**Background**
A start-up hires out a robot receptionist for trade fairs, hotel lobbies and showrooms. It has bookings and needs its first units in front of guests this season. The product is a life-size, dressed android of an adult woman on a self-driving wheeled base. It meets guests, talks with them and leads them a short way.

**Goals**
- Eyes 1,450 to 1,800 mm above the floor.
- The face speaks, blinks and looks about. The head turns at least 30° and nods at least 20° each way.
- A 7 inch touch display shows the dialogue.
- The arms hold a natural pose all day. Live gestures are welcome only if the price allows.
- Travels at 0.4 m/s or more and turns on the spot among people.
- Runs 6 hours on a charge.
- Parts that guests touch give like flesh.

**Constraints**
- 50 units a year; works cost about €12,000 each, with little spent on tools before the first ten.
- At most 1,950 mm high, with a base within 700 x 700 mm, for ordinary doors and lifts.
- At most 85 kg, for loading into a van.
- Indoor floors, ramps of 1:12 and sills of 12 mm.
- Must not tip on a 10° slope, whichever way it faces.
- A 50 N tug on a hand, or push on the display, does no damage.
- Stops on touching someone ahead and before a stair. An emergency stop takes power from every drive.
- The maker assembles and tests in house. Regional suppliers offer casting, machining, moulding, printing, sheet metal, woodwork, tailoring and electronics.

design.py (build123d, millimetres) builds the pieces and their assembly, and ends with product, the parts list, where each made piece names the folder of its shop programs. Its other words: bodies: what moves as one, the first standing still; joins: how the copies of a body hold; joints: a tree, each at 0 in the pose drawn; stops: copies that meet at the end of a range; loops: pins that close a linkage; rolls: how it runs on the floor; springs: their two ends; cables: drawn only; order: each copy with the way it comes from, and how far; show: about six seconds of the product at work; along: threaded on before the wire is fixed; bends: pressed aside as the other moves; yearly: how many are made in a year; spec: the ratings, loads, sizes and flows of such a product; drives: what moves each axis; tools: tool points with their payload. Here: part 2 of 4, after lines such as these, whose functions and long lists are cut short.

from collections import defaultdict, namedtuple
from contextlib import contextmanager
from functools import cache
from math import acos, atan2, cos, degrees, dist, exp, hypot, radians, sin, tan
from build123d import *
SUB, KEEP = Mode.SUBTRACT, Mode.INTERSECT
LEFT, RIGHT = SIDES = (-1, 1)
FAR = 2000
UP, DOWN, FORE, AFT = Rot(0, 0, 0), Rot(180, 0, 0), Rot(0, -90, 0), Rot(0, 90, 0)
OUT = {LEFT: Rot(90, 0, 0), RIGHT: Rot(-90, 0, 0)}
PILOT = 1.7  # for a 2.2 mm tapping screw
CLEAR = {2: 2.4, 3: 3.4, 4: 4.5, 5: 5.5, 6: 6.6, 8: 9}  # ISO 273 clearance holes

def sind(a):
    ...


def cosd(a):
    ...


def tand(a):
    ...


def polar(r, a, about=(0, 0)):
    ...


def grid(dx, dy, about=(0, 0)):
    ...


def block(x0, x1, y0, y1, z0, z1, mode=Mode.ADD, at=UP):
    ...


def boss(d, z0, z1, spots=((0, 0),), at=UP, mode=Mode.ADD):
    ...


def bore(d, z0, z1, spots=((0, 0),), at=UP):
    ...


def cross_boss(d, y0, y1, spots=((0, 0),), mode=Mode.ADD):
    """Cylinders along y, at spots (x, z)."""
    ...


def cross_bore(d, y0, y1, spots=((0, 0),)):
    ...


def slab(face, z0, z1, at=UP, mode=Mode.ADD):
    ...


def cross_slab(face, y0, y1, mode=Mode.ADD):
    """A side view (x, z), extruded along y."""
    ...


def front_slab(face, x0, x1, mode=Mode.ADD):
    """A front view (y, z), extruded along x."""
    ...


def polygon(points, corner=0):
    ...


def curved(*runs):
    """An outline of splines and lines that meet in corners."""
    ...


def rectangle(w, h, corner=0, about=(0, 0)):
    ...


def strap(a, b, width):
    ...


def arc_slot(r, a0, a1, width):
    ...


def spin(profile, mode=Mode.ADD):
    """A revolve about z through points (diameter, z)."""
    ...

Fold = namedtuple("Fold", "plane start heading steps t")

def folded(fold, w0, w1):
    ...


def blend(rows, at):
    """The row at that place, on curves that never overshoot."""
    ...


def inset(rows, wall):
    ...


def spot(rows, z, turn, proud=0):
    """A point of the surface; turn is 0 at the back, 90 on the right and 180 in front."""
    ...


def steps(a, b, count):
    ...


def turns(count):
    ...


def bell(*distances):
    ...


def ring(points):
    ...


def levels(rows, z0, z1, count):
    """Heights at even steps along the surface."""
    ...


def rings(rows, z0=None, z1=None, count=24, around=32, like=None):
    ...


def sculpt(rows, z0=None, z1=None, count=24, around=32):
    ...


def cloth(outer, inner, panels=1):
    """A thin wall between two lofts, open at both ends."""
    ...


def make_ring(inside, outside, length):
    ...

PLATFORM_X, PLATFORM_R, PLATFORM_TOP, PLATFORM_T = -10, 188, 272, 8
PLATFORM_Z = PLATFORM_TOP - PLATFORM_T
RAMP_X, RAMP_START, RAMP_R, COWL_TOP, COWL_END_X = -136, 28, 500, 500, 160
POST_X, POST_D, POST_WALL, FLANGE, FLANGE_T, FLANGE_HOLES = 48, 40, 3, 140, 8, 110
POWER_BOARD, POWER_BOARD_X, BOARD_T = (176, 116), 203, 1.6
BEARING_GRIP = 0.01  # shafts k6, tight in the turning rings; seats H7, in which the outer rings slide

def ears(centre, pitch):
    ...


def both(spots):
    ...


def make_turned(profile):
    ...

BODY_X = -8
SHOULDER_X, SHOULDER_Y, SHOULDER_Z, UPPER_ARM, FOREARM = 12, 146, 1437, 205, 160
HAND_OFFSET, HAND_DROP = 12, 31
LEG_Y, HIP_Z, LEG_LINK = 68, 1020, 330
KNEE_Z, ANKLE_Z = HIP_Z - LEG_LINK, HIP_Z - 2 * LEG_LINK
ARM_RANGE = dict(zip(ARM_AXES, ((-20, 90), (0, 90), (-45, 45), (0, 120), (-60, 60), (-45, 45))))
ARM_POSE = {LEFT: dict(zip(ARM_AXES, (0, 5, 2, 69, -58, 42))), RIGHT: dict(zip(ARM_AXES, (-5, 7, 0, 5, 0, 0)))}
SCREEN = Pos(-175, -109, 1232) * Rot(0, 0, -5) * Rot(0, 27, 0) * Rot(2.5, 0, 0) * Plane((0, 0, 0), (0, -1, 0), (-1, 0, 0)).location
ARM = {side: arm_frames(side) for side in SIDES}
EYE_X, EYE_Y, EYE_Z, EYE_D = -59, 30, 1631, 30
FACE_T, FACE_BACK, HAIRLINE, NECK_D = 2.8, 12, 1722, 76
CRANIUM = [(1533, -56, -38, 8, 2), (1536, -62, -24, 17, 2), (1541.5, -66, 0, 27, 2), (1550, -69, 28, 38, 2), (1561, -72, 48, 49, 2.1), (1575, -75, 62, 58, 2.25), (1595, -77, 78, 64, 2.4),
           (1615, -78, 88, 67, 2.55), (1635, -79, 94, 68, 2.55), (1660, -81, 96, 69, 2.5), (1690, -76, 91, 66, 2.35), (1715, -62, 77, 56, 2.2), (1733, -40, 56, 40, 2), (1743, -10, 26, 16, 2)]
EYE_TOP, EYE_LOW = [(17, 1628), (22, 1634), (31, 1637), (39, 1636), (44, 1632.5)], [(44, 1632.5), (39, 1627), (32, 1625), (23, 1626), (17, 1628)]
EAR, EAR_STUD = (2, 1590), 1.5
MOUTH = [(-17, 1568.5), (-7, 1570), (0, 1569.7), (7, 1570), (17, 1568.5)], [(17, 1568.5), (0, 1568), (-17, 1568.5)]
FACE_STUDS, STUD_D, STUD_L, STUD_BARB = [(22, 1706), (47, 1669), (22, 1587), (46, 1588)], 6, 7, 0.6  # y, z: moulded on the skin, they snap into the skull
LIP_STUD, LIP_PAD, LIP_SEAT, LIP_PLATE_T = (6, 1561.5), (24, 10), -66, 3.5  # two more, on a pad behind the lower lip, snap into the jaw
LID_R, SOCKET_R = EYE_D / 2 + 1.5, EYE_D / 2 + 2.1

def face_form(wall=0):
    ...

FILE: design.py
@cache
def face_openings():
    with BuildPart() as openings:
        for side in SIDES:
            front_slab(curved(*[[(side * y, z) for y, z in run] for run in (EYE_TOP, EYE_LOW)]), -110, EYE_X + 6)
        front_slab(curved(*MOUTH), -110, -60)
        for side in SIDES:
            cross_boss(EAR_STUD, side * 55, side * 70, [EAR])
    return openings.part


@cache
def face_hollows():
    with BuildPart() as hollows:
        with Locations(*[(EYE_X, side * EYE_Y, EYE_Z) for side in SIDES]):
            Sphere(SOCKET_R)
        slab(strap((0, 0), (150, 0), NECK_D + 2), 1480, 1570)
    return hollows.part


def stud_seats():
    """Where each stud's barb bears, behind its boss in the skull."""
    for y, z in FACE_STUDS:
        front, back, half, full = blend(inset(CRANIUM, FACE_T), z)
        x = (front + back) / 2 - (back - front) / 2 * (1 - (y / half) ** full) ** (1 / full)
        yield from (Pos(round(x) + STUD_L, side * y, z) * AFT for side in SIDES)


LIP_SEATS = [Pos(LIP_SEAT + LIP_PLATE_T, side * LIP_STUD[0], LIP_STUD[1]) * AFT for side in SIDES]


@cache
def face_room():
    stud = make_turned([(0, -30), (STUD_D, -30), (STUD_D, 0), (STUD_D + 2 * STUD_BARB, 0), (STUD_D + 2 * STUD_BARB, 1), (STUD_D - 2, 3.5), (0, 3.5)])
    with BuildPart() as room:
        add(face_form(FACE_T))
        front_slab(rectangle(*LIP_PAD, 3, (0, LIP_STUD[1])), -110, LIP_SEAT, SUB)
        add([seat * stud for seat in (*stud_seats(), *LIP_SEATS)], mode=SUB)
    return room.part


def face_trim():
    block(-200, FACE_BACK, -100, 100, 1500, HAIRLINE, KEEP)


def make_face_skin():
    with BuildPart() as face:
        add(face_form())
        face_trim()
        add(face_room(), mode=SUB)
        add(face_openings(), mode=SUB)
        add(face_hollows(), mode=SUB)
    return face.part


HAIR = [(1330, -60, 138, 130, 2.7), (1400, -70, 142, 136, 2.7), (1450, -80, 140, 134, 2.7), (1490, -84, 136, 122, 2.6), (1530, -86, 132, 104, 2.5), (1575, -86, 128, 88, 2.5), (1620, -87, 128, 86, 2.55),
        (1660, -91, 123, 85, 2.45), (1695, -86, 113, 80, 2.3), (1724, -71, 96, 69, 2.2), (1746, -47, 72, 51, 2), (1759, -15, 39, 24, 2), (1762, 10, 14, 2, 2)]
HAIR_ENDS = [(0, 1335), (20, 1350), (40, 1440), (56, 1500), (80, 1530), (96, 1592), (128, 1606), (143, 1612), (154, 1660), (167, 1698), (176, 1709), (185, 1690), (201, 1671), (222, 1660),
             (236, 1660), (242, 1630), (246, 1572), (264, 1548), (274, 1504), (290, 1486), (302, 1410), (314, 1340), (335, 1330), (360, 1335)]  # turn, z
CROWN_Z = 1740
RINGLET = [(16, -84, 1580, 7), (-6, -78, 1572, 7), (-24, -70, 1556, 6), (-31, -66, 1536, 4), (-29, -66, 1516, 2.8), (-19, -69, 1502, 1)]  # x, y, z, radius


def hair_spot(turn, down, outside):
    end = blend(HAIR_ENDS, turn)[0]
    end += (1 + sind(15 * turn)) * blend([(1340, 12), (1520, 2), (1600, 0)], end)[0]
    z = HAIR[-1][0] + (end - HAIR[-1][0]) * down
    curl = blend([(1510, 1), (1590, 0)], z)[0]
    crown = blend([(1725, 1), (HAIR[-1][0], 0)], z)[0]
    locks = curl * 6 * (0.6 + sind(5 * z + 5 * turn)) + crown * (0.7 + 1.5 * curl) * cosd(30 * turn)
    p = spot(HAIR, z, turn + outside * curl * 2.5 * cosd(5 * z + 3 * turn), locks if outside else -crown * (3.5 + 5 * curl))
    return Vector(p.X, p.Y - blend([(1480, 14), (1600, 4), (1740, 0)], z)[0], p.Z if outside else blend([(1300, 1300), (1700, 1700), (HAIR[-1][0], 1752)], z)[0])


def make_wig():
    with BuildPart() as wig:
        add(cloth(*[[ring([hair_spot(turn, t ** 1.5, outside) for turn in turns(120)]) for t in steps(0, 1, 36)] for outside in (True, False)], panels=3))
        boss(20, CROWN_Z, 1754, [(12, 0)])  # hook-and-loop pad of the cap
    return wig.part


def make_ringlet():
    path = [(k, *row) for k, row in enumerate(RINGLET)]
    with BuildPart() as lock:
        for k in steps(0, len(RINGLET) - 1, 15):
            *centre, r = blend(path, k)
            way = Vector(blend(path, k + 0.1)[:3]) - Vector(blend(path, k - 0.1)[:3])
            with BuildSketch(Plane(Vector(centre), way.cross(Vector(0, 1, 0)), way)):
                Circle(r)
        loft()
    return lock.part


def make_lashes(side):
    edge = [(side * y, z - 1.7) for y, z in EYE_TOP]
    tips = [(side * y, z) for y, z in ((47, 1635), (40, 1638.5), (31, 1639.5), (22, 1636))]
    with BuildPart() as lashes:
        with Locations((EYE_X, side * EYE_Y, EYE_Z)):
            Sphere(EYE_D / 2 + 5)
            Sphere(SOCKET_R + 0.1, mode=SUB)
        front_slab(curved(edge, [edge[-1], tips[0]], tips + edge[:1]), -110, EYE_X - 4, KEEP)
        add(face_form() - face_openings(), mode=SUB)
    return lashes.part


EAR_LOBE = {side: Pos(EAR[0], side * 66.8, EAR[1]) * Rot(0, 0, 90 - 90 * side) for side in SIDES}


def make_earring():
    with BuildPart() as earring:
        spin([(0, 4), (5, 3), (8, 0), (5, -3), (1.2, -5), (1.2, -18), (6, -23), (1.2, -28), (1.2, -34), (9, -42), (9, -45), (1.2, -51), (1.2, -57), (4, -64), (0, -70)])
        cross_boss(EAR_STUD, -6.6, 0)
    return earring.part


# ---------------------------------------------------------------- Clothes

CLOTH_T = 1
TORSO = [(985, -141, 128, 156, 2.4), (1050, -135, 118, 149, 2.4), (1120, -123, 98, 132, 2.4), (1180, -117, 82, 118, 2.5), (1230, -116, 78, 113, 2.8), (1285, -120, 78, 113, 3.3), (1335, -139, 80, 114, 3.2),
         (1362, -141, 82, 115, 3), (1400, -126, 85, 118, 2.5), (1430, -108, 85, 126, 2.1), (1456, -88, 80, 134, 1.9), (1473, -76, 73, 128, 1.8), (1487, -67, 62, 94, 1.9), (1499, -61, 51, 59, 2)]
NECKLINE = [(0, 1351), (26, 1385), (52, 1440), (66, 1485), (70, 1520)]  # y, z
WAISTCOAT_HEM = [(0, 1118), (33, 1022), (100, 1058), (170, 1078)]
ARMHOLE = [(6, 1477), (-40, 1452), (-76, 1388), (-72, 1346), (-15, 1322), (45, 1355), (54, 1440)]  # x, z
WAISTCOAT_SEAMS = [((1414, 117), (1362, 136)), ((1498, 78), (1472, 82))]  # z and turn of the ends: bust dart, shoulder seam
BUTTON_LEVELS, COLLAR_BUTTON_Z, MICROPHONE_Z = (1322, 1255, 1190, 1128), 1486, 1429
BLOUSE_INSET, SKIN_INSET, WAIST_Z = 2.2, 4, 1170
SCREEN_STUB, SCREEN_LEAD, MICROPHONE_LEAD = (-70, 1214), (-40, 1192), (0, 1410)  # y, z


def torso_cloth(depth, below, z0):
    """A garment that hangs clear of what is below it, and lies on that at the shoulders."""
    inner = inset(TORSO, depth + CLOTH_T)[:-4] + inset(TORSO, below)[-4:-2] + inset(TORSO, depth + CLOTH_T)[-2:]
    return cloth(*[rings(rows, z0, count=48, like=TORSO) for rows in (inset(TORSO, depth), inner)], panels=3)


def piping(path):
    return Solid.sweep(Face(Wire.make_circle(0.7, Plane(path @ 0, z_dir=path % 0))), path)


def make_waistcoat():
    with BuildPart() as coat:
        add(torso_cloth(0, BLOUSE_INSET, 1005))
        add([piping(Edge.make_spline([spot(TORSO, z, side * turn) for z, turn in zip(steps(z0, z1, 10), steps(a0, a1, 10))])) for (z0, a0), (z1, a1) in WAISTCOAT_SEAMS for side in SIDES])
        right, left = NECKLINE, [(-y, z) for y, z in NECKLINE[::-1]]
        front_slab(curved(right, [right[-1], left[0]], left), -200, BODY_X, SUB)
        front_slab(polygon([*[(-y, z) for y, z in WAISTCOAT_HEM[:0:-1]], *WAISTCOAT_HEM, (170, 900), (-170, 900)]), -200, 0, SUB)
        block(0, 200, -200, 200, 900, 1071, SUB)
        for side in SIDES:
            cross_slab(Face(ring([Vector(p) for p in ARMHOLE])), side * 70, side * 200, SUB)
        bore(24, -200, 0, [SCREEN_STUB], Plane.YZ.location)
        bore(12, -200, 0, [SCREEN_LEAD], Plane.YZ.location)
    return coat.part


def make_blouse():
    with BuildPart() as blouse:
        add(torso_cloth(BLOUSE_INSET, SKIN_INSET, WAIST_Z + 2))
        for side in SIDES:
            cross_slab(strap((SHOULDER_X - 4, SHOULDER_Z - 2), (SHOULDER_X - 6, 1390), 86), side * 110, side * 200, SUB)
        bore(24, -200, 0, [SCREEN_STUB], Plane.YZ.location)
        bore(12, -200, 0, [SCREEN_LEAD], Plane.YZ.location)
        bore(4, -200, 0, [MICROPHONE_LEAD], Plane.YZ.location)
    return blouse.part


def make_collar():
    def edge(t, wall):
        points = []
        for turn in turns(144):
            top = 1527 + 15 * cosd(turn) - 9 * bell((turn - 180) / 9) + 2 * sind(24 * turn)
            r = 52.5 - 4 * t + t ** 4 * (4 + 1.5 * sind(24 * turn)) - wall
            points.append(Vector(*polar(r, turn, (BODY_X + 2, 0)), TORSO[-1][0] + (max(top, 1503) - TORSO[-1][0]) * t))
        return ring(points)
    with BuildPart() as collar:
        add(cloth(*[[edge(t, wall) for t in steps(0, 1, 6)] for wall in (0, CLOTH_T)]))
    return collar.part


UPPER_SLEEVE = [(-UPPER_ARM, -42, 38, 37, 2.2), (-175, -60, 43, 39, 2.2), (-140, -74, 48, 39, 2.3), (-100, -70, 46, 35, 2.5), (-60, -66, 42, 33, 2.6), (-20, -58, 42, 35, 2.5), (10, -48, 41, 36, 2.5), (30, -37, 30, 30, 2.3),
                (42, -21, 15, 17, 2), (46, -7, 1, 4, 2)]
LOWER_SLEEVE = [(-163, -34, 33, 39, 2), (-150, -33, 34, 32, 2), (-138, -31, 31, 29, 2), (-100, -32, 32, 30, 2), (-88, -39, 40, 36, 2), (-55, -44, 41, 37, 2.1), (0, -42, 38, 37, 2.2)]
CREASES = [(-175, 26, 8, -5), (-150, 30, 10, 3), (-118, 28, 9, -5), (-88, 20, 10, 3), (-62, -16, 8, -3)]  # z, slant, width, depth
CUFF_SEAMS = (-143, -109)


def lined(p, turn, flesh, share):
    """An elastic band in the sleeve lies on the arm"""
    return p + (spot(flesh, p.Z, turn) - p) * share


def make_upper_sleeve(side):
    def point(z, turn, wall):
        outward = (1 + side * sind(turn)) / 2
        folds = sum(depth * bell((z - level + slant * cosd(turn)) / width) for level, slant, width, depth in CREASES)
        p = spot(inset(UPPER_SLEEVE, wall), z, turn, outward * (folds * blend([(-UPPER_ARM, 0), (-185, 1.3)], z)[0] + 1.6 * bell((z - 8) / 24) * sind(14 * turn)))
        mitre = tand(ARM_POSE[side]["elbow"] / 2) * blend([(-UPPER_ARM, 1), (-60, 0)], z)[0]
        return lined(p - Vector(0, side * blend([(10, 0), (46, 6)], z)[0], p.X * mitre), turn, UPPER_FLESH, wall and blend([(-112, 0), (-100, 1), (-88, 1), (-76, 0)], z)[0])
    heights = levels(UPPER_SLEEVE, -UPPER_ARM, 45.5, 48)
    with BuildPart() as sleeve:
        add(cloth(*[[ring([point(z, turn, wall) for turn in turns(56)]) for z in heights] for wall in (0, CLOTH_T)], panels=3))
        cross_slab(strap((0, -2), (0, -30), 56), -side * 8, -side * 60, SUB)
    return sleeve.part


def make_lower_sleeve(side):
    flex = ARM_POSE[side]["elbow"]

    def point(z, turn, wall):
        folds = 3.5 * bell((z + 52) / 28) * sind(11 * z + 110 * sind(turn + 40)) + 1.5 * bell((z + 88) / 9) * sind(12 * turn) + 2.5 * bell((z + 163) / 10) * sind(9 * turn)
        folds += sum(1.6 * bell((z - seam) / 2.5) for seam in CUFF_SEAMS)
        p = spot(LOWER_SLEEVE, z, turn, folds - wall)
        return lined(p + Vector(0, -side * blend([(-150, 9), (-115, 0)], z)[0], p.X * tand(flex / 2) * blend([(-120, 0), (0, 1)], z)[0]), turn, LOWER_FLESH, wall and blend([(-114, 0), (-104, 1), (-94, 1), (-84, 0)], z)[0])
    with BuildPart() as sleeve:
        add(cloth(*[[ring([point(z, turn, wall) for turn in turns(48)]) for z in steps(LOWER_SLEEVE[0][0], -0.3, 48)] for wall in (0, 1.2 * CLOTH_T)], panels=3))
        add(ARM[side].fore.inverse() * ARM[side].hand * make_turned([(0, -20), (51, -20), (51, 33), (45, 43), (32, 50), (0, 52)]), mode=SUB)
    return sleeve.part


PALM = [(-78, -33, 35, 7, 3), (-68, -38, 39, 11, 3), (-50, -38, 38, 13, 2.8), (-28, -34, 33, 16, 2.4), (-12, -27, 27, 17, 2.2), (-2, -24, 24, 17, 2)]
FINGERS = [((-28, -62), (-30, -120), 16), ((-9, -62), (-10, -130), 16.5), ((10, -62), (10, -124), 16), ((28, -60), (30, -108), 14.5), ((-21, -24), (-43, -76), 17)]  # root, tip, thickness
CUFF = [(10, -24, 24, 22, 2), (30, -24, 24, 24, 2), (41, -21.5, 21.5, 21.5, 2), (48, -15, 15, 15, 2)]


def hand_form(grow=0, rows=PALM):
    with BuildPart() as hand:
        add(sculpt([(z - grow * (z < -75), front - grow, back + grow, half + grow, full) for z, front, back, half, full in rows], count=3 * len(rows)))
        for root, tip, d in FINGERS:
            r, length = d / 2 + grow, dist(root, tip)
            side = Wire([Edge.make_line((0, 0), (r, 0)), Edge.make_line((r, 0), (r, length)), Edge.make_three_point_arc(*[polar(r, a, (0, length)) for a in (0, 45, 90)]), Edge.make_line((0, length + r), (0, 0))])
            add(Pos(root[0], 0, root[1]) * Rot(0, degrees(atan2(tip[0] - root[0], tip[1] - root[1])), 0) * Rot(0, 0, 60) * Rot(90, 0, 0) * Solid.revolve(Face(side), 360, Axis.Y))
    return hand.part


def make_glove(side):
    with BuildPart() as glove:
        add(hand_form(CLOTH_T, PALM + CUFF))
        add(hand_form(0.15, PALM + CUFF), mode=SUB)
        bore(27, 9, 60, at=ARM[side].hand.inverse() * ARM[side].wrist)
    return glove.part


SKIRT = [(255, -120, 160, 176, 2.3), (340, -122, 163, 177, 2.3), (500, -136, 166, 175, 2.2), (650, -143, 162, 170, 2.2), (800, -143, 150, 164, 2.3), (930, -140, 132, 156, 2.35), (1000, -134, 120, 149, 2.4),
         (1050, -130, 113, 144, 2.4), (1120, -120, 95, 129, 2.4), (WAIST_Z, -115, 81.5, 117.5, 2.48)]
SKIRT_HEM = [(0, 282), (100, 282), (126, 290), (143, 330), (166, 328), (181, 284), (194, 326), (210, 326), (219, 275), (234, 275), (244, 304), (252, 276), (260, 296), (268, 304), (285, 282), (360, 282)]  # turn, z
SKIRT_DRAPES = [(223, 12, 62), (255, 6.5, 56), (140, 16, 14), (243, 4, -10)]  # turn, width, flare
PLEATS = 64


def make_skirt():
    def point(k, t, wall):
        turn = 360 / PLEATS * (k // 2 + 0.7 * (k % 2))
        hem = blend(SKIRT_HEM, turn)[0]
        z = hem + (WAIST_Z - hem) * t
        flare = blend([(270, 1), (420, 0.4), (760, 0)], z)[0] * sum(out * bell((turn - at) / width) for at, width, out in SKIRT_DRAPES)
        depth = blend([(300, 2.5), (700, 3), (1000, 2), (1110, 0.3)], z)[0]
        sway = blend([(400, 3), (800, 3), (1020, 0)], z)[0] * sind(9 * turn + z / 4)
        tuck = blend([(COWL_TOP + 20, 8), (700, 0)], z)[0] * sum(bell((turn - at) / 30) for at in (45, 315))  # inside the well
        return spot(SKIRT, z, turn, flare + sway - tuck + depth * (1 if k % 2 else -1) - wall)
    with BuildPart() as skirt:
        add(cloth(*[[Wire.make_polygon([point(k, t, wall) for k in range(2 * PLEATS)]) for t in steps(0, 1, 16)] for wall in (0, CLOTH_T)]))
    return skirt.part


def on_chest(z, proud):
    front = lambda level: blend(TORSO, level)[0]
    return Pos(front(z), 0, z) * Rot(0, degrees(atan2(front(z + 3) - front(z - 3), 6)), 0) * FORE * Pos(0, 0, proud)


def make_button():
    with BuildPart() as button:
        spin([(0, 0), (12, 0), (13, 1.5), (12, 3), (9, 3), (8, 2), (0, 2)])
        bore(1.2, 0, 3, grid(3, 3))
    return button.part


def make_microphone():
    with BuildPart() as microphone:
        slab(rectangle(16, 7, 2), 0, 2)
        boss(6.5, -6, 9, at=Pos(0, 0, 4.5) * AFT)
    return microphone.part


def make_placket():
    heights = steps(1372, 1497, 12)
    outer, inner = ([(on_chest(z, proud).position.X, on_chest(z, proud).position.Z) for z in heights] for proud in (-0.8, -BLOUSE_INSET))
    with BuildPart() as placket:
        cross_slab(curved(outer, [outer[-1], inner[-1]], inner[::-1], [inner[0], outer[0]]), -11, 11)
        bore(4, -200, 0, [MICROPHONE_LEAD], Plane.YZ.location)
    return placket.part


SHOE = [(-34, 58, 80, 8, 2.5), (-27, 51, 86, 20, 2.8), (-10, 48, 90, 27, 3), (22, 44, 88, 30, 3), (55, 20, 78, 33, 3), (85, 0, 60, 39, 3), (115, -2, 45, 38, 2.8), (145, 1, 30, 25, 2.5), (162, 5, 20, 11, 2.2),
        (168, 9, 14, 3, 2)]  # from heel to toe: sole, top, half width, fullness
SOLE_T, SHOE_TOP, FOOT_STUDS = 8, 66, [(-102, 0), (-122, 0)]
BUCKLE = Pos(-118, 0, 45.5) * Rot(0, -26.5, 0)


def make_shoe():
    with BuildPart() as shoe:
        add(FORE * sculpt(SHOE))
        with Locations((10, 0, SOLE_T)):
            Cone(7, 16, 46, align=(Align.CENTER, Align.CENTER, Align.MIN))
        add(FORE * sculpt(inset(SHOE[1:-1], 1.8)), mode=SUB)
        block(-200, 50, -50, 50, SOLE_T, SHOE_TOP, KEEP)
    return shoe.part


def make_sole():
    half = [(-72, 23), (-100, 34), (-130, 29), (-152, 16)]
    with BuildPart() as sole:
        slab(curved(half + [(-163, 0)] + [(x, -y) for x, y in half[::-1]], [(-72, -23), half[0]]), 0, SOLE_T)
        bore(CLEAR[5], 0, SOLE_T, FOOT_STUDS)  # punched on assembly
    return sole.part


def make_buckle():
    with BuildPart() as buckle:
        Torus(21, 2.5)
    return buckle.part


# ---------------------------------------------------------------- Skeleton

BAR, BONE_D, TUBE_WALL, WASHER_T = 20, 20, 2, 1
LINK_T, LINK_BEND, LINK_GAP, TWIST_GAP, PIN_GRIP = 3, 9, 20, 26, 0.03
Hinge = namedtuple("Hinge", "r t bolt pin pin_l pin_r tang washer")
SHOULDER, LARGE, SMALL = Hinge(18, LINK_T, 8, 5, 10, 12, 30, 33), Hinge(18, 5, 8, 5, 10, 12, 30, 33), Hinge(12.5, LINK_T, 5, 3, 8, 8, 24, 23)
PELVIS_Z, PELVIS_T, SPINE_TOP = HIP_Z + LARGE.tang, 6, 1449
SPINE_Z = PELVIS_Z + PELVIS_T + BAR
SOCKET_D, SOCKET_BORE, SOCKET_Z, POST_SCREWS = 50, 40.3, 945, (956, 974)  # bored for the post, a precision tube to EN 10305, 40 +-0.15; two screws draw it against the wall
POST_SOCKET = [(SOCKET_BORE + 2, SOCKET_Z), (SOCKET_D, SOCKET_Z), (SOCKET_D, PELVIS_Z), (SOCKET_BORE, PELVIS_Z), (SOCKET_BORE, SOCKET_Z + 2)]
CONDUIT, SCREEN_WAY = (POST_X - 6, 6), (POST_X + 2, -10)  # the head's leads are drawn straight through post and conduit, with their plugs on
SPINE_PORT_Z, STUB_END, STUB_SCREW_X = 1120, -138, -130
TONGUE_W, TONGUE_L = 11, 5
FOOT_T, FOOT_RISE = 5, 36
HEEL_Z = ANKLE_Z - LARGE.tang - PLATFORM_TOP - FOOT_T
FOOT_FOLD = Fold(Plane.XZ, (-134, SOLE_T), 0, [44, (FOOT_RISE, 6), (HEEL_Z - SOLE_T - 17 * (1 - cosd(FOOT_RISE))) / sind(FOOT_RISE), (-FOOT_RISE, 6), 40], FOOT_T)
INNER_LINK_FOLD = Fold(Plane.XY, (-SHOULDER.r, -LINK_GAP - LINK_T), 0, [SHOULDER.r + LINK_GAP - LINK_BEND, (90, LINK_BEND), SHOULDER.r + LINK_GAP - LINK_BEND], LINK_T)
OUTER_LINK_FOLD = Fold(Plane.XZ, (-SHOULDER.r, -TWIST_GAP - LINK_T), 0, [SHOULDER.r + LINK_GAP + LINK_T + WASHER_T - LINK_BEND, (90, LINK_BEND), SHOULDER.r + TWIST_GAP - LINK_BEND], LINK_T)
WRIST_LINK_FOLD = Fold(Plane.YZ, (-LINK_T - WASHER_T / 2, SMALL.r), -90, [SMALL.r + HAND_DROP - WASHER_T - 2 * LINK_T, (90, LINK_T), HAND_OFFSET + SMALL.r - 2.5], LINK_T)
LINK_REACH, TWIST_REACH = (gap + LINK_T + WASHER_T / 2 for gap in (LINK_GAP, TWIST_GAP))


def facing(origin, pin, axis):
    return Plane(origin, pin, axis).location


RAISE_FACE = facing((0, -LINK_REACH, 0), (-1, 0, 0), (0, 1, 0))
SPREAD_FACE = facing((LINK_REACH, 0, 0), (0, 0, 1), (1, 0, 0))
TWIST_FACE = facing((0, 0, -TWIST_REACH), (-1, 0, 0), (0, 0, 1))
BEND_FACE = facing((0, 0, 0), (0, 0, 1), (0, -1, 0))
TURN_FACE = facing((0, HAND_OFFSET, WASHER_T / 2 - HAND_DROP), (0, 1, 0), (0, 0, 1))
KNUCKLE = facing((0, 0, 0), (0, 0, 1), (0, 1, 0))


def swing(axis):
    return ARM_RANGE[axis][1] - ARM_RANGE[axis][0]


def hinge_end(size, face, travel=0, pin_turn=0):
    """Rounds a leg about its bolt, with the stop slot or else the seat of the stop pin."""
    corners = rectangle(size.r + 1, 2 * size.r + 2, about=((size.r + 1) / 2, 0)) - Face(Wire.make_circle(size.r))
    for corner in corners.faces():
        slab(corner, -4, 4, face, SUB)
    bore(size.bolt + 0.2, -4, 4, at=face)
    if travel:
        slab(arc_slot(size.pin_r, 0.7 - travel / 2, travel / 2 - 0.7, size.pin + 0.4), -4, 4, face, SUB)
    else:
        bore(size.pin - PIN_GRIP, -4, 4, [polar(size.pin_r, pin_turn)], face)


def make_leaf(size, travel=None):
    """Without travel it carries the stop pin; with a travel of 0 that pin locks it."""
    with BuildPart() as leaf:
        boss(2 * size.r, 0, size.t)
        block(0, size.tang, -BONE_D / 2, BONE_D / 2, 0, size.t)
        block(0, size.tang + TONGUE_L, -TONGUE_W / 2, TONGUE_W / 2, 0, size.t)
        bore(size.bolt + 0.2, 0, size.t)
        if travel is None:
            bore(size.pin - PIN_GRIP, 0, size.t, [(size.pin_r, 0)])
        elif travel:
            slab(arc_slot(size.pin_r, 180.7 - travel, 179.3, size.pin + 0.4), 0, size.t, mode=SUB)
        else:
            bore(size.pin + 0.3, 0, size.t, [(-size.pin_r, 0)])
    return leaf.part


def make_friction_washer(size):
    with BuildPart() as washer:
        boss(size.washer, 0, WASHER_T)
        bore(size.bolt + 0.4, 0, WASHER_T)
        bore(size.pin + 0.3, 0, WASHER_T, [(size.pin_r, 0)])
    return washer.part


def make_inner_shoulder_link():
    with BuildPart() as link:
        folded(INNER_LINK_FOLD, -LARGE.r, LARGE.r)
        hinge_end(SHOULDER, RAISE_FACE, swing("shoulder raise"))
        hinge_end(SHOULDER, SPREAD_FACE * Rot(0, 0, -90), pin_turn=90 + swing("shoulder spread") / 2)
    return link.part


def make_outer_shoulder_link():
    with BuildPart() as link:
        folded(OUTER_LINK_FOLD, -LARGE.r, LARGE.r)
        hinge_end(SHOULDER, SPREAD_FACE, swing("shoulder spread"))
        hinge_end(SHOULDER, TWIST_FACE, swing("shoulder twist"))
    return link.part


def make_wrist_link():
    with BuildPart() as link:
        folded(WRIST_LINK_FOLD, -SMALL.r, SMALL.r)
        hinge_end(SMALL, BEND_FACE, swing("wrist bend"))
        hinge_end(SMALL, TURN_FACE, swing("wrist twist"))
    return link.part


SHOULDER_PLUG = [(8, -16), (14.8, -16), (15.7, -15.5), (15.7, -6), (35, -6), (35, -0.5), (34, 0), (8, 0)]
WRIST_PLUG = [(5, -10), (24, -10), (24, -0.5), (23, 0), (5, 0)]


def make_plug(profile, size):
    with BuildPart() as plug:
        spin(profile)
        bore(size.pin - PIN_GRIP, -20, 0, [(size.pin_r, 0)])
    return plug.part


PLUG_FACE = WASHER_T / 2 + 6
BONES = {"Leg tube": LEG_LINK - 2 * LARGE.tang, "Upper arm tube": UPPER_ARM - TWIST_REACH - PLUG_FACE - LARGE.tang, "Forearm tube": FOREARM - LARGE.tang - SMALL.tang, "Screen socket": BODY_X - BAR / 2 - STUB_END,
         "Conduit": SPINE_TOP - PELVIS_Z - PELVIS_T}
BARS = {"Spine": SPINE_TOP - SPINE_Z, "Pelvis bar": 110, "Shoulder bar": 2 * (SHOULDER_Y - LINK_REACH - PLUG_FACE), "Waist bar": -SCREEN_STUB[0]}


def make_bone(name):
    return make_ring(BONE_D - 2 * TUBE_WALL, BONE_D, BONES[name])


def make_bar(name):
    with BuildPart() as bar:
        slab(rectangle(BAR, BAR), 0, BARS[name])
        slab(rectangle(BAR - 2 * TUBE_WALL, BAR - 2 * TUBE_WALL), 0, BARS[name], mode=SUB)
    return bar.part


def make_spine():
    with BuildPart() as spine:
        add(make_bar("Spine"))
        bore(13, 0, BAR, at=Pos(0, 0, SPINE_PORT_Z - SPINE_Z) * AFT)
        bore(13, 0, BAR, at=Pos(0, 0, SCREEN_LEAD[1] - SPINE_Z) * FORE)
        bore(8, 0, BAR, at=Pos(0, 0, MICROPHONE_LEAD[1] - SPINE_Z) * FORE)
    return spine.part


def make_screen_socket():
    with BuildPart() as socket:
        add(make_bone("Screen socket"))
        cross_bore(CLEAR[4], 0, BONE_D, [(0, BODY_X - BAR / 2 - STUB_SCREW_X)])
    return socket.part


def make_post():
    with BuildPart() as post:
        boss(POST_D, PLATFORM_Z - FLANGE_T, PELVIS_Z)
        bore(POST_D - 2 * POST_WALL, 0, FAR)
        bore(6, 0, POST_D, [(0, z) for z in POST_SCREWS], Plane.YZ.location)
    return post.part


def make_post_socket():
    with BuildPart() as socket:
        spin(POST_SOCKET)
        bore(7, 0, POST_D, [(0, z) for z in POST_SCREWS], Plane.YZ.location)
    return socket.part


def tongue_slot(x, y):
    block(x - TONGUE_W / 2 - 0.2, x + TONGUE_W / 2 + 0.2, y - LARGE.t - WASHER_T, y, 0, FAR, SUB)


def make_pelvis_plate():
    half = [(BODY_X - 18, 82), (BODY_X + 18, 82), (POST_X + 31, 24)]
    with BuildPart() as plate:
        slab(polygon(half + [(x, -y) for x, y in half[::-1]], 6), PELVIS_Z, PELVIS_Z + PELVIS_T)
        bore(BONE_D - 2 * TUBE_WALL, 0, FAR, [CONDUIT])
        bore(11, 0, FAR, [SCREEN_WAY])
        for side in SIDES:
            tongue_slot(BODY_X, side * LEG_Y)
    return plate.part


def make_foot_plate():
    with BuildPart() as plate:
        folded(FOOT_FOLD, -13, 13)
        bore(5, 0, FAR, FOOT_STUDS)
        block(-6.4, 6.4, -0.5, 6.5, 0, FAR, SUB)
    return plate.part


WIRE_D, WIRE_L, WIRE_GRIP = 2.5, 56, 12
FINGER_WIRES = [Pos(root[0], 0, root[1]) * Rot(0, degrees(atan2(tip[0] - root[0], tip[1] - root[1])), 0) * Pos(0, 0, -WIRE_GRIP if root[1] < -40 else -3) for root, tip, d in FINGERS]


def make_palm_plate():
    with BuildPart() as plate:
        cross_slab(polygon([(-11, -10), (-24, -17), (-28, -29), (-19, -35), (-21, -44), (-28, -46), (-32, -58), (32, -58), (32, -46), (11, -10)]), -1, 1)
        for place in FINGER_WIRES:
            block(-WIRE_D / 2, WIRE_D / 2, -2, 2, 0, WIRE_L, SUB, place)
    return plate.part


def make_wire(d, length):
    with BuildPart() as wire:
        boss(d, 0, length)
    return wire.part


# ---------------------------------------------------------------- Padding and skin, plain as on a dress form

SKIN_T, LEG_SKIN_T, NECK_SKIN_T, TORSO_Z, ARMPIT_Y, ARMPIT_Z = 16, 11, 3.5, 985, 107, 1340
BODY = [(TORSO_Z, -96, 100, 132, 2.4), (1050, -108, 104, 136, 2.4), (1120, -112, 89, 123, 2.4)] + inset(TORSO, SKIN_INSET)[3:]
NECK = BODY[-5:-2] + [(1486, -60, 52, 78, 2), (1497, -52, 38, 46, 2), (1512, BODY_X - NECK_D / 2, BODY_X + NECK_D / 2, NECK_D / 2, 2), (1572, BODY_X - NECK_D / 2 + 0.5, BODY_X + NECK_D / 2 - 0.5, NECK_D / 2 - 0.5, 2)]
LEG_ENDS = (350, TORSO_Z - 20)  # room for the moulds' end walls, over the foot and under the torso
LEG = [(z, -a, a, b, 2) for z, a, b in ((LEG_ENDS[0], 37, 37), (410, 37, 36), (560, 48, 46), (650, 45, 44), (700, 47, 46), (790, 55, 53), (900, 62, 58), (LEG_ENDS[1], 62, 58))]
UPPER_FLESH = [(z, -a, a, b, 2) for z, a, b in ((-158, 22, 22), (-135, 28, 26), (-70, 30, 27), (-42, 27, 24))]
LOWER_FLESH = [(z, -a, a, b, 2) for z, a, b in ((-132, 20, 19), (-95, 25, 24), (-62, 28, 27), (-42, 21, 22))]
SHOULDER_PAD, PAD_T = [(-50, -40, 38, 31, 2.4), (-20, -44, 39, 32, 2.5), (8, -43, 39.2, 33, 2.5), (22, -38, 32.5, 29.5, 2.4), (33, -28, 22.5, 23, 2.2), (40, -16, 11, 13, 2)], 6
PAD_CROWN = [(32, -23, 18, 19, 2.2), (37, -15, 11, 13, 2)]  # the wadding thins toward the top


def torso_form(wall=0):
    with BuildPart() as form:
        add(sculpt(inset(BODY, wall), TORSO_Z, SPINE_TOP, 20))
        for side in SIDES:
            block(-200, 200, side * ARMPIT_Y, side * 200, ARMPIT_Z, FAR, SUB)
    return form.part


def torso_ports(mode):
    boss(BONE_D, -150, BODY_X, [SCREEN_STUB], Plane.YZ.location, mode)
    boss(12, -150, BODY_X, [SCREEN_LEAD, MICROPHONE_LEAD], Plane.YZ.location, mode)
    block(SHOULDER_X - BAR / 2, SHOULDER_X + BAR / 2, -ARMPIT_Y, ARMPIT_Y, SHOULDER_Z - BAR / 2, SHOULDER_Z + BAR / 2, mode)


def make_torso_skin():
    with BuildPart() as skin:
        add(torso_form())
        add(torso_form(SKIN_T), mode=SUB)
        torso_ports(SUB)
    return skin.part


def frame_rooms(way, mode):
    """Pockets for the frame, open to the plane between the two halves of the padding."""
    half = BAR / 2
    rooms = [(half, -half, half, PELVIS_Z, FAR), (half, -56, 56, PELVIS_Z, SPINE_Z), (half, SCREEN_STUB[0] - half, 0, SCREEN_STUB[1] - half, SCREEN_STUB[1] + half),
             *[(20, side * LEG_Y - 21, side * LEG_Y + 21, 900, PELVIS_Z + 1) for side in SIDES]]
    if way < 0:
        rooms += [(19, -83, 83, PELVIS_Z, PELVIS_Z + PELVIS_T), (55.5, -40, 30, 1385, FAR), (90, -40, 30, SPINE_TOP - 9, FAR), (40, SCREEN_LEAD[0] - 8, 8, SCREEN_LEAD[1] - 8, SCREEN_STUB[1])]
    else:
        rooms += [(50, -83, 83, PELVIS_Z, PELVIS_Z + PELVIS_T), (88, -58, 58, PELVIS_Z, PELVIS_Z + PELVIS_T), (82, -26, 26, 900, PELVIS_Z + 1), (68, -16, 18, PELVIS_Z, SPINE_PORT_Z + 12),
                  (CONDUIT[0] + half - BODY_X, CONDUIT[1] - half, CONDUIT[1] + half, PELVIS_Z, FAR), (SHOULDER_X + half - BODY_X, -150, 150, SHOULDER_Z - half, FAR)]
    for depth, *sides in rooms:
        block(BODY_X - way, BODY_X + way * depth, *sides, mode)
    if way < 0:
        boss(BONE_D + 0.4, -150, BODY_X, [SCREEN_STUB], Plane.YZ.location, mode)
        boss(12, -150, BODY_X, [SCREEN_LEAD, MICROPHONE_LEAD], Plane.YZ.location, mode)


def make_torso_padding(way):
    with BuildPart() as foam:
        add(torso_form(SKIN_T))
        block(BODY_X, -way * 200, -200, 200, 0, FAR, SUB)
        frame_rooms(way, SUB)
    return foam.part

def leg_form(wall=0):
    return sculpt(inset(LEG, wall), count=16, around=16)


def make_leg_skin():
    with BuildPart() as skin:
        add(cloth(*[rings(inset(LEG, wall), count=16, around=16) for wall in (0, LEG_SKIN_T)]))
    return skin.part


def leg_rooms(mode):
    boss(BONE_D, 300, 1000, mode=mode)
    block(-19, 19, -21, 21, KNEE_Z - LARGE.tang, KNEE_Z + LARGE.tang, mode)
    block(-19, 19, -7, 7, 300, ANKLE_Z + LARGE.tang, mode)
    block(-8, 8, -20, 20, 300, ANKLE_Z + 8, mode)


def make_leg_padding():
    with BuildPart() as foam:
        add(leg_form(LEG_SKIN_T))
        block(-100, 0, -100, 100, 0, FAR, KEEP)
        leg_rooms(SUB)
    return foam.part


def arm_form(rows):
    return sculpt(rows, count=10, around=16)


def make_arm_skin(rows):
    with BuildPart() as skin:
        add(arm_form(rows))
        bore(BONE_D, -FAR, 0)
    return skin.part


def make_elbow_pad(side):
    """It reaches from skin to skin, and keeps cloth and fingers out of the hinge."""
    limbs = [(UP, UPPER_ARM + UPPER_FLESH[0][0]), (Rot(0, ARM_POSE[side]["elbow"], 0) * DOWN, -LOWER_FLESH[-1][0])]
    with BuildPart() as pad:
        for wall, mode in ((0, Mode.ADD), (PAD_T, SUB)):
            Sphere(LARGE.r + 10 - wall, rotation=(90, 0, 0), mode=mode)
            for (limb, length), d in zip(limbs, (44, 42)):
                boss(d - 2 * wall, 14, length - wall, at=limb, mode=mode)
        for limb, length in limbs:
            bore(BONE_D + 0.1, LARGE.tang, length, at=limb)
    return pad.part


def make_shoulder_pad(side):
    """Taped to the arm's plug, it covers the shoulder's links and gives the shoulder its shape."""
    with BuildPart() as pad:
        add(sculpt(SHOULDER_PAD, count=12, around=16))
        add(sculpt(inset(SHOULDER_PAD[:-2], PAD_T) + PAD_CROWN, count=12, around=16), mode=SUB)
        add(sculpt(inset(SHOULDER_PAD, 2), -TWIST_REACH - PLUG_FACE, -TWIST_REACH - 1.5, 2, 16))
        bore(35.1, -50, -TWIST_REACH)
        block(-100, 100, -side * 14, -side * 60, -100, 28, SUB)
        bore(16, 0, 37.5, at=Rot(0, side * 90, 0))  # over the bolt's head
    return pad.part


def hand_bones(mode):
    boss(24, -10, 0, mode=mode)
    add(make_palm_plate(), mode=mode)
    for place in FINGER_WIRES:
        boss(WIRE_D + 0.7, 0, WIRE_L, at=place, mode=mode)  # the wires are taped


def make_hand():
    with BuildPart() as hand:
        add(hand_form())
        hand_bones(SUB)
    return hand.part


def foot_form():
    with BuildPart() as foot:
        add(FORE * sculpt(inset(SHOE[1:-1], 2.2), -25, 156))
        block(-200, 50, -50, 50, SOLE_T, SHOE_TOP, KEEP)
    return foot.part


def foot_bones(mode):
    with BuildPart() as bones:
        folded(FOOT_FOLD, -13, 13)
        block(-11.5, 11.5, -1.5, 7.5, HEEL_Z + 1, SHOE_TOP + 10)
        boss(5.4, SOLE_T, SOLE_T + 9, FOOT_STUDS)
        block(-90, -76, -13, 13, SOLE_T, SOLE_T + 8)
        block(-10, 17, -13, 13, HEEL_Z - 10, HEEL_Z + 1)
    add(bones.part, mode=mode)


def make_foot():
    with BuildPart() as foot:
        add(foot_form())
        foot_bones(SUB)
    return foot.part


def neck_form(wall):
    with BuildPart() as form:
        add(Solid.make_loft(rings(inset(NECK, wall), SPINE_TOP - 4, count=30, like=NECK)))
        cross_slab(polygon([(-120, SPINE_TOP), (120, SPINE_TOP), (120, 1568), (BODY_X + 40, 1568), (BODY_X - 40, 1535), (-120, 1535)]), -ARMPIT_Y, ARMPIT_Y, KEEP)
    return form.part


def make_neck_skin():
    """Moulded apart from the face, so that both leave their cores"""
    with BuildPart() as skin:
        add(neck_form(0))
        add(neck_form(NECK_SKIN_T), mode=SUB)
    return skin.part


# ---------------------------------------------------------------- Screen

CASE_W, CASE_H, CASE_D, CASE_WALL, BEZEL_T, VESA, SCREEN_PLATE_T = 182, 130, 18, 2, 2, 75, 4
DISPLAY, DISPLAY_RISE = (154, 86), 8
SCREEN_BOARD_HOLES = grid(50, 40, (0, 4))
SCREEN_PORT, PLUG_L = (-72, -14), 24
LEAD_SOCKET = [(0, -7), (8, -7), (8, 0), (11, 0), (11, 2), (8, 2), (8, 8), (0, 8)]
LEAD_PLUG = [(0, 8), (8, 8), (8, 2), (10, 2), (10, 11), (9, 12), (8, 20), (6, PLUG_L), (0, PLUG_L)]  # it passes the holes in the clothes


def make_screen_case():
    with BuildPart() as case:
        slab(rectangle(CASE_W, CASE_H, 3), -CASE_D, 0)
        chamfer(case.edges().group_by(Axis.Z)[0], 1.5)
        slab(rectangle(CASE_W - 2 * CASE_WALL, CASE_H - 2 * CASE_WALL, 1.2), -BEZEL_T, 0, mode=SUB)
        slab(rectangle(CASE_W - 9, CASE_H - 9, 2), CASE_WALL - CASE_D, 0, mode=SUB)
        boss(10, 1 - CASE_D, 8 - CASE_D, grid(VESA, VESA))  # VESA 75
        bore(5, -CASE_D, 0, grid(VESA, VESA))
        boss(6, 1 - CASE_D, 5 - CASE_D, SCREEN_BOARD_HOLES)
        bore(PILOT, -CASE_D, 0, SCREEN_BOARD_HOLES)
        bore(8.3, -CASE_D, -10, [SCREEN_PORT])  # M8 socket
    return case.part


def make_bezel():
    with BuildPart() as bezel:
        slab(rectangle(CASE_W - 2 * CASE_WALL - 0.6, CASE_H - 2 * CASE_WALL - 0.6, 1.2), -BEZEL_T, 0)
        slab(rectangle(DISPLAY[0] + 0.6, DISPLAY[1] + 0.6, 0, (0, DISPLAY_RISE)), -BEZEL_T, 0, mode=SUB)
    return bezel.part


def make_display():
    with BuildPart() as display:
        slab(rectangle(*DISPLAY, 0, (0, DISPLAY_RISE)), -BEZEL_T, 0)
        slab(rectangle(165, 100, 0, (0, DISPLAY_RISE - 2)), -BEZEL_T - 3.5, -BEZEL_T)
    return display.part


def make_screen_computer():
    with BuildPart() as board:
        slab(rectangle(60, 50, 2, (0, 4)), 0, BOARD_T)
        block(-18, 18, -10, 18, BOARD_T, 5)
        bore(CLEAR[2], 0, BOARD_T, SCREEN_BOARD_HOLES)
    return board.part


def make_screen_plate():
    with BuildPart() as plate:
        slab(rectangle(100, 90, 6, (-5, 0)), -CASE_D - SCREEN_PLATE_T, -CASE_D)
        bore(CLEAR[4], -30, 0, grid(VESA, VESA))
        bore(40, -30, 0, [(6, 0)])
    return plate.part


STEM_D, STEM_END = 15.875, -90  # 5/8 inch bar


def make_screen_stem():
    with BuildPart() as stem:
        boss(STEM_D, -175, STEM_END, [SCREEN_STUB], Plane.YZ.location)
        block(-100, 100, -100, 100, -CASE_D - SCREEN_PLATE_T, 50, SUB, SCREEN)
        cross_bore(4, -FAR, 0, [(STUB_SCREW_X, SCREEN_STUB[1])])
    return stem.part


# ---------------------------------------------------------------- Servos and pushrods

Servo = namedtuple("Servo", "length width ears pitch across hole up down axis collar spline horn")
STANDARD, MICRO = Servo(40.4, 20, 54.5, 49.5, 10, 3.4, 10, 26.7, 10.1, 1.6, 5.9, 16.6), Servo(22.8, 12.2, 32.3, 27.8, 0, 2.3, 6.8, 15.9, 6.1, 4, 4.8, 15)
EAR_T, ROD_L, BALL_W, LINK_NECK, ROD_GRIP = 2.5, 45, 5, 13, 6
PUSHROD_L = ROD_L - 2 * (LINK_NECK - ROD_GRIP)
HORN_HOLES = [(0, -7), (0, 7)]


def servo_holes(size):
    return sorted(set(grid(size.pitch, size.across, (size.axis - size.length / 2, 0))))


def servo_seat(size, place, d):
    slab(rectangle(size.length + 0.6, size.width + 0.6, 0, (size.axis - size.length / 2, 0)), -8, 8, place, SUB)
    bore(d, -8, 8, servo_holes(size), place)


def make_servo_case(size):
    middle = (size.axis - size.length / 2, 0)
    with BuildPart() as case:
        slab(rectangle(size.length, size.width, 1, middle), -size.down, size.up)
        slab(rectangle(size.ears, size.width, 1, middle), 0, EAR_T)
        boss(11.6, size.up, size.up + size.collar)
        bore(size.spline + 0.1, size.up - 4, size.horn)
        bore(size.hole, 0, EAR_T, servo_holes(size))
    return case.part


def make_servo_output(size, reach=0):
    """The splined output with its metal arm, or its disc."""
    with BuildPart() as output:
        boss(size.spline, size.up - 4, size.horn)
        boss(size.spline + 2.4, size.up + size.collar + 0.3, size.horn)
        if reach:
            slab(strap((0, 0), (reach, 0), 6), size.horn - 2, size.horn)
            bore(2, size.horn - 2, size.horn, [(reach, 0)])
        else:
            boss(20, size.horn - 2, size.horn)
            bore(3, size.horn - 2, size.horn, HORN_HOLES)
    return output.part


def make_link_ball():
    with BuildPart() as ball:
        Sphere(2.4)
        boss(3.4, -BALL_W / 2, BALL_W / 2)
        bore(2.25, -BALL_W, BALL_W)
    return ball.part


def make_link_socket():
    with BuildPart() as socket:
        boss(7.4, -1.3, 1.3)
        boss(3.8, 3, LINK_NECK, at=AFT)
        Sphere(2.45, mode=SUB)
        bore(2, LINK_NECK - ROD_GRIP - 1, LINK_NECK, at=AFT)
    return socket.part


def crank_angle(centre, reach, pin, hand):
    """Where a servo's arm stands when its pushrod meets that pin."""
    span = dist(centre, pin)
    return degrees(atan2(pin[1] - centre[1], pin[0] - centre[0]) + hand * acos((reach ** 2 + span ** 2 - ROD_L ** 2) / (2 * reach * span)))


# ---------------------------------------------------------------- Neck

NECK_AXIS = Pos(BODY_X, 0, 0)
NECK_PLATE_TOP, NECK_POST, YAW_CRANK = SPINE_TOP + 3, 25, 18
NECK_DECK_TOP, NECK_SEAT, YOKE_Z, PITCH_Z = NECK_PLATE_TOP + NECK_POST + 3, 1508, 1516, 1550
LEVER_TOP = NECK_PLATE_TOP + STANDARD.horn
NECK_POSTS, NECK_SCREWS, YOKE_SCREWS = [polar(30, 60 + 120 * k) for k in range(3)], [polar(22.5, 45 + 90 * k) for k in range(4)], grid(19, 19)
YAW_SERVO, YAW_LEAD = Pos(-ROD_L, 0, NECK_PLATE_TOP) * Rot(0, 0, 90), (-34, -24)  # its lead lies in a notch, and lifts out with it
NECK_HOUSING = [(33, NECK_DECK_TOP), (52, NECK_DECK_TOP), (52, NECK_DECK_TOP + 5), (38, NECK_DECK_TOP + 5), (38, NECK_SEAT + 1.5), (37, NECK_SEAT + 2), (29, NECK_SEAT + 2), (29, NECK_SEAT),
                (32 + BEARING_GRIP, NECK_SEAT), (32 + BEARING_GRIP, NECK_DECK_TOP + 0.5)]
NECK_SPACER, NECK_SLEEVE = (29, 31.9, NECK_SEAT - NECK_DECK_TOP - 14), (20.2, 23, round(NECK_DECK_TOP - LEVER_TOP - 0.2, 1))  # the nut seats the lever on the shaft, not on the bearings
SHAFT_END, SHAFT_FLAT = 1455, 7
NECK_SHAFT = [(10, SHAFT_END), (14, SHAFT_END), (16, SHAFT_END + 1), (16, LEVER_TOP), (19, LEVER_TOP), (20 + BEARING_GRIP, LEVER_TOP + 0.5), (20 + BEARING_GRIP, NECK_SEAT), (23, NECK_SEAT),
              (23, YOKE_Z - 5), (34, YOKE_Z - 5), (34, YOKE_Z), (10, YOKE_Z)]
PLATE_Y, PLATE_T, CHEEK_GAP, YOKE_R = 19.5, 3, 24.6, 15
BONDED_SEAT = 13.2  # a 624 bearing, bonded in line with the pivot opposite
YOKE_FOLD = Fold(Plane.YZ, (-CHEEK_GAP - 3, PITCH_Z + YOKE_R), -90, [PITCH_Z + YOKE_R - YOKE_Z - 6, (90, 3), 2 * CHEEK_GAP - 6, (90, 3), PITCH_Z + YOKE_R - YOKE_Z - 6], 3)


def neck_plate_blank():
    with BuildPart() as blank:
        slab(rectangle(98, 82, 10, (-12, -3)), SPINE_TOP, NECK_PLATE_TOP)
        slab(strap((0, CONDUIT[1]), (CONDUIT[0] - BODY_X, CONDUIT[1]), 28), SPINE_TOP, NECK_PLATE_TOP)
    return blank.part


def make_neck_plate():
    with BuildPart() as plate:
        add(neck_plate_blank())
        servo_seat(STANDARD, YAW_SERVO, 3)
        slab(strap((-ROD_L, YAW_LEAD[1]), YAW_LEAD, 6), 0, FAR, mode=SUB)
        bore(3, 0, FAR, NECK_POSTS)
        bore(15, 0, FAR)
        bore(BONE_D - 2 * TUBE_WALL, 0, FAR, [(CONDUIT[0] - BODY_X, CONDUIT[1])])
    return plate.part


def make_neck_deck():
    with BuildPart() as deck:
        boss(70, NECK_DECK_TOP - 3, NECK_DECK_TOP)
        bore(29, 0, FAR)
        bore(CLEAR[3], 0, FAR, NECK_POSTS)
        bore(3, 0, FAR, NECK_SCREWS)
    return deck.part


def make_neck_housing():
    with BuildPart() as housing:
        spin(NECK_HOUSING)
        bore(CLEAR[3], 0, FAR, NECK_SCREWS)
    return housing.part


def make_neck_shaft():
    with BuildPart() as shaft:
        spin(NECK_SHAFT)
        block(SHAFT_FLAT, 10, -10, 10, SHAFT_END, LEVER_TOP, SUB)
        bore(3, YOKE_Z - 5, YOKE_Z, YOKE_SCREWS)
    return shaft.part


def make_yaw_lever():
    with BuildPart() as lever:
        boss(26, LEVER_TOP - 3, LEVER_TOP)
        slab(strap((0, 0), (0, YAW_CRANK), 8), LEVER_TOP - 3, LEVER_TOP)
        slab(rectangle(32, 14, 2, (16, 0)), LEVER_TOP - 3, LEVER_TOP)  # meets a post 5 degrees past each end of the travel
        slab((Face(Wire.make_circle(8.1)) - rectangle(4, 20, about=(SHAFT_FLAT + 2.1, 0))).face(), 0, FAR, mode=SUB)
        bore(2, 0, FAR, [(0, YAW_CRANK)])
    return lever.part


def make_neck_yoke():
    with BuildPart() as yoke:
        folded(YOKE_FOLD, -YOKE_R, YOKE_R)
        cross_slab(strap((0, 1400), (0, PITCH_Z), 2 * YOKE_R), -40, 40, KEEP)
        bore(11, 0, FAR)
        bore(CLEAR[3], 0, FAR, YOKE_SCREWS)
        cross_bore(BONDED_SEAT, -40, 0, [(0, PITCH_Z)])
        cross_bore(CLEAR[3], 0, 40, [(x, PITCH_Z) for z, x in HORN_HOLES])
    return yoke.part


# ---------------------------------------------------------------- Head mechanism

JAW_AXIS, JAW_PIN, JAW_CENTRE, JAW_CRANK = (5, 1595), (30, 1595), (16, 1640), 14
JAW_Y = PLATE_Y + PLATE_T + STANDARD.horn
YOKE_ROOM = (88, 2 * CHEEK_GAP + 10)  # the open jaw clears the yoke in the deepest nod
JAW_SPACER, PLATE_SPACER = (4.2, 6.5, JAW_Y - 5 - PLATE_Y - PLATE_T), (4.5, 7.5, 2 * PLATE_Y)
SERVO_SPACER = (3.3, 6, round(PLATE_Y - CHEEK_GAP + STANDARD.horn - EAR_T, 1))
MICRO_CENTRE, MICRO_CRANK, TILT_PIN = (-14, 1668), 14, (-30, 1622)
EYE_AXIS, EYE_BUSH, EYE_SCREW, EYE_BEARING, EYE_FLOAT = (EYE_X, EYE_Z), (3.03, 5, 4), 16, 9.8, 0.2  # each eye, the carrier and the lids turn in two bushes
BUSH_SEAT = EYE_BUSH[1] - PIN_GRIP
HUB_Y, LUG_END, SIDE_PLAY = 3, 7.8, 0.2
LID_PIN, LID_Y = polar(20, 55, EYE_AXIS), MICRO.horn - PLATE_Y - PLATE_T - EAR_T
TILT_Y = PLATE_Y + PLATE_T + MICRO.horn
TIE_ROD, JAW_ROD, SHIM_T = 60, 90, 0.5
FRONT_RODS, REAR_RODS = [(-36, 1672), (-36, 1695)], [(48, 1610), (48, 1690)]
CARRIER_TOP, CARRIER_T, PAN_CENTRE, PAN_CRANK = EYE_Z - 16, 3.6, (-34, 5), 16
PAN_Z = CARRIER_TOP + MICRO.horn
EYE_SCREW_Z = CARRIER_TOP - EYE_BEARING - EYE_FLOAT
GIMBAL_SEAT = EYE_SCREW_Z + EYE_SCREW - EYE_Z  # the end of the shoulder is sunk in the gimbal
PAN_PINS = [(EYE_X + PAN_CRANK, -EYE_Y), (PAN_CENTRE[0] + PAN_CRANK, PAN_CENTRE[1]), (EYE_X + PAN_CRANK, EYE_Y)]
HEAD_PORTS, HEAD_PORT_D = {LEFT: [(12, 1696)], RIGHT: [(12, 1696), (30, 1608)]}, 18  # the plugs pass their grommets
SERVO_BOARD, SERVO_BOARD_HOLES = (46, 62), grid(38, 54)
SKULL_T, SKULL_Z, SKULL_SEATS, TEETH_Y, TEETH_Z = 2.3, 1577, {-1: (-44, 1684), 1: (56, 1650)}, 16, 1569.5
HEAD_PLATE = [(-13, 1529), (13, 1529), (17, 1572), (56, 1602), (56, 1698), (20, 1713), (-43, 1703), (-43, 1664), (-24, 1653), (-6, 1650), (-6, 1604), (-14, 1590), (-16, 1550)]


def on_plate(centre, y, side):
    return facing((centre[0], y, centre[1]), (0, 0, -1), (0, side, 0))


PITCH_SERVO = on_plate((0, PITCH_Z), CHEEK_GAP - STANDARD.horn, RIGHT)
JAW_SERVO = on_plate(JAW_CENTRE, -PLATE_Y - PLATE_T, LEFT)
TILT_SERVO = on_plate(MICRO_CENTRE, PLATE_Y + PLATE_T, RIGHT)
LID_SERVO = on_plate(MICRO_CENTRE, -PLATE_Y - PLATE_T - EAR_T, RIGHT)
PAN_SERVO = Pos(*PAN_CENTRE, CARRIER_TOP) * Rot(0, 0, 90)
BOARD_SEAT = Pos(20, PLATE_Y + PLATE_T, 1652) * OUT[RIGHT]


def make_head_plate(side):
    with BuildPart() as plate:
        cross_slab(polygon(HEAD_PLATE, 4), side * PLATE_Y, side * (PLATE_Y + PLATE_T))
        cross_bore(CLEAR[4], -30, 30, FRONT_RODS + REAR_RODS + [JAW_AXIS])
        cross_bore(HEAD_PORT_D, -30, 30, HEAD_PORTS[side])
        if side == LEFT:
            servo_seat(STANDARD, JAW_SERVO, 3)
            servo_seat(MICRO, LID_SERVO, 2)
            cross_slab(strap(MICRO_CENTRE, polar(MICRO_CRANK, crank_angle(MICRO_CENTRE, MICRO_CRANK, LID_PIN, 1), MICRO_CENTRE), 6.6), -30, 30, SUB)
            cross_bore(5.4, -30, 30, [(0, PITCH_Z)])  # M4 clinch nut
        else:
            servo_seat(MICRO, TILT_SERVO, 2)
            bore(3, 0, 30, servo_holes(STANDARD), PITCH_SERVO)
            bore(3, -5, 5, SERVO_BOARD_HOLES, BOARD_SEAT)
            cross_bore(21, -30, 30, [(0, PITCH_Z)])
    return plate.part


def skull_pilots(way):
    x, z = SKULL_SEATS[way]
    bore(2.2, x, x - way * 10, ears((0, z), 20), Plane.YZ.location)


def make_eye_bracket():
    with BuildPart() as bracket:
        cross_slab(rectangle(14, 35, 3, (-37, 1683.5)), -PLATE_Y, PLATE_Y)
        cross_slab(strap(EYE_AXIS, (-38, 1670), 8), -2, 2)
        cross_boss(9, -HUB_Y, HUB_Y, [EYE_AXIS])
        cross_bore(CLEAR[4], -30, 30, FRONT_RODS)
        cross_bore(3 - PIN_GRIP, -5, 5, [EYE_AXIS])
        skull_pilots(-1)
    return bracket.part


def make_rear_block():
    with BuildPart() as spacer:
        cross_slab(rectangle(14, 92, 3, (49, 1650)), -PLATE_Y, PLATE_Y)
        for z in (1629, 1671):
            front_slab(rectangle(28, 24, 4, (0, z)), 40, 60, SUB)
        cross_bore(CLEAR[4], -30, 30, REAR_RODS)
        skull_pilots(1)
    return spacer.part


def skull_form(depth, top):
    return sculpt(inset(CRANIUM[2:-1], depth) + [(top, -8, 24, 14, 2)], count=20)


def make_skull(way):
    x, z = SKULL_SEATS[way]
    seats = list(stud_seats()) if way < 0 else []
    with BuildPart() as room:
        add(skull_form(FACE_T + SKULL_T, CROWN_Z - 3))
        bore(10, x, way * 120, ears((0, z), 20), Plane.YZ.location)
        for seat in seats:
            bore(STUD_D + 4, -30, 0, at=seat)
    with BuildPart() as skull:
        add(skull_form(FACE_T, CROWN_Z))
        block(FACE_BACK + way * 0.2, way * 200, -100, 100, TEETH_Z if way < 0 else SKULL_Z, FAR, KEEP)
        add(room.part, mode=SUB)
        bore(3.2, x, way * 120, ears((0, z), 20), Plane.YZ.location)
        bore(6.5, x + way * 2.5, way * 120, ears((0, z), 20), Plane.YZ.location)
        for seat in seats:
            bore(STUD_D + 0.1, -30, 1, at=seat)
            bore(STUD_D + 2, 0, 4, at=seat)
        if way < 0:
            front_slab(rectangle(100, 59, 12, (0, EYE_Z - 3.5)), -120, -30, SUB)
            for side in SIDES:  # what stays is the upper teeth
                block(-120, 20, side * TEETH_Y, side * 100, TEETH_Z - 1, SKULL_Z, SUB)
    return skull.part


def make_jaw():
    with BuildPart() as jaw:
        cross_slab(polygon([(-100, 1546), (-52, 1546), (-42, 1553), (-28, 1553), (-28, 1563), (-100, 1563)]), -60, 60)
        add(sculpt(inset(CRANIUM[2:7], FACE_T + 4.5), count=8), mode=SUB)
        for side in SIDES:
            cross_slab(strap(JAW_AXIS, (-35, 1557), 10), side * (JAW_Y - 5), side * JAW_Y)
            cross_boss(19, side * (JAW_Y - 5), side * (JAW_Y + 1.2), [JAW_AXIS])
        cross_slab(strap(JAW_AXIS, JAW_PIN, 8), 5 - JAW_Y, -JAW_Y)
        add(sculpt(inset(CRANIUM[2:9], FACE_T + 0.8), count=12), mode=KEEP)
        front_slab(rectangle(LIP_PAD[0], LIP_PAD[1] + 2, 3, (0, LIP_STUD[1])), LIP_SEAT, LIP_SEAT + LIP_PLATE_T)
        front_slab(rectangle(LIP_PAD[0] + 1, LIP_PAD[1] + 1, 3, (0, LIP_STUD[1])), -110, LIP_SEAT, SUB)
        for seat in LIP_SEATS:
            bore(STUD_D + 0.1, -10, 1, at=seat)
            bore(STUD_D + 2, 0, 4, at=seat)
        slab(rectangle(*YOKE_ROOM, 3), 1500, 1570, mode=SUB)
        cross_bore(BONDED_SEAT, -JAW_Y, JAW_Y, [JAW_AXIS])
        cross_bore(11.4, -50, 50, [JAW_AXIS])
        cross_bore(PILOT, -50, 0, [JAW_PIN])
    return jaw.part


def make_eye_carrier():
    low = CARRIER_TOP - CARRIER_T
    with BuildPart() as carrier:
        slab(rectangle(39, 2 * TILT_Y, 5, (EYE_X + 15, 0)), low, CARRIER_TOP)
        for side in SIDES:
            cross_slab(strap(EYE_AXIS, (EYE_X + 4, CARRIER_TOP + 0.5), 8), side * (HUB_Y + SIDE_PLAY), side * LUG_END)
        cross_slab(strap(TILT_PIN, (TILT_PIN[0] - 4, CARRIER_TOP), 7), TILT_Y - 5, TILT_Y)
        boss(6, -7.5, 0, servo_holes(MICRO), PAN_SERVO)
        servo_seat(MICRO, PAN_SERVO, PILOT)
        boss(8, CARRIER_TOP - EYE_BEARING, low, both([(EYE_X, EYE_Y)]))
        bore(BUSH_SEAT, EYE_SCREW_Z, CARRIER_TOP, both([(EYE_X, EYE_Y)]))
        cross_bore(BUSH_SEAT, -10, 10, [EYE_AXIS])
        cross_bore(PILOT, 0, 50, [TILT_PIN])
    return carrier.part


def make_eye_gimbal():
    with BuildPart() as gimbal:
        boss(21.7, -6, 4, at=AFT)
        boss(6, CARRIER_TOP - EYE_Z, 0)
        slab(strap((0, 0), (PAN_CRANK, 0), 6), PAN_Z - EYE_Z - 4, PAN_Z - EYE_Z)
        bore(1.6, -10, 10, [(PAN_CRANK, 0)])
        bore(3, CARRIER_TOP - EYE_Z, GIMBAL_SEAT)
        bore(1.6, GIMBAL_SEAT, GIMBAL_SEAT + 6)
    return gimbal.part


IRIS_D, IRIS_SEAT = 15, -11


def make_eyeball():
    with BuildPart() as eye:
        Sphere(EYE_D / 2)
        block(7, 20, -20, 20, -20, 20, SUB)
        bore(22, -6, 20, at=AFT)
        block(-3.3, 20, -3.3, 3.3, -20, 0, SUB)
        bore(IRIS_D, -20, IRIS_SEAT, at=AFT)
    return eye.part
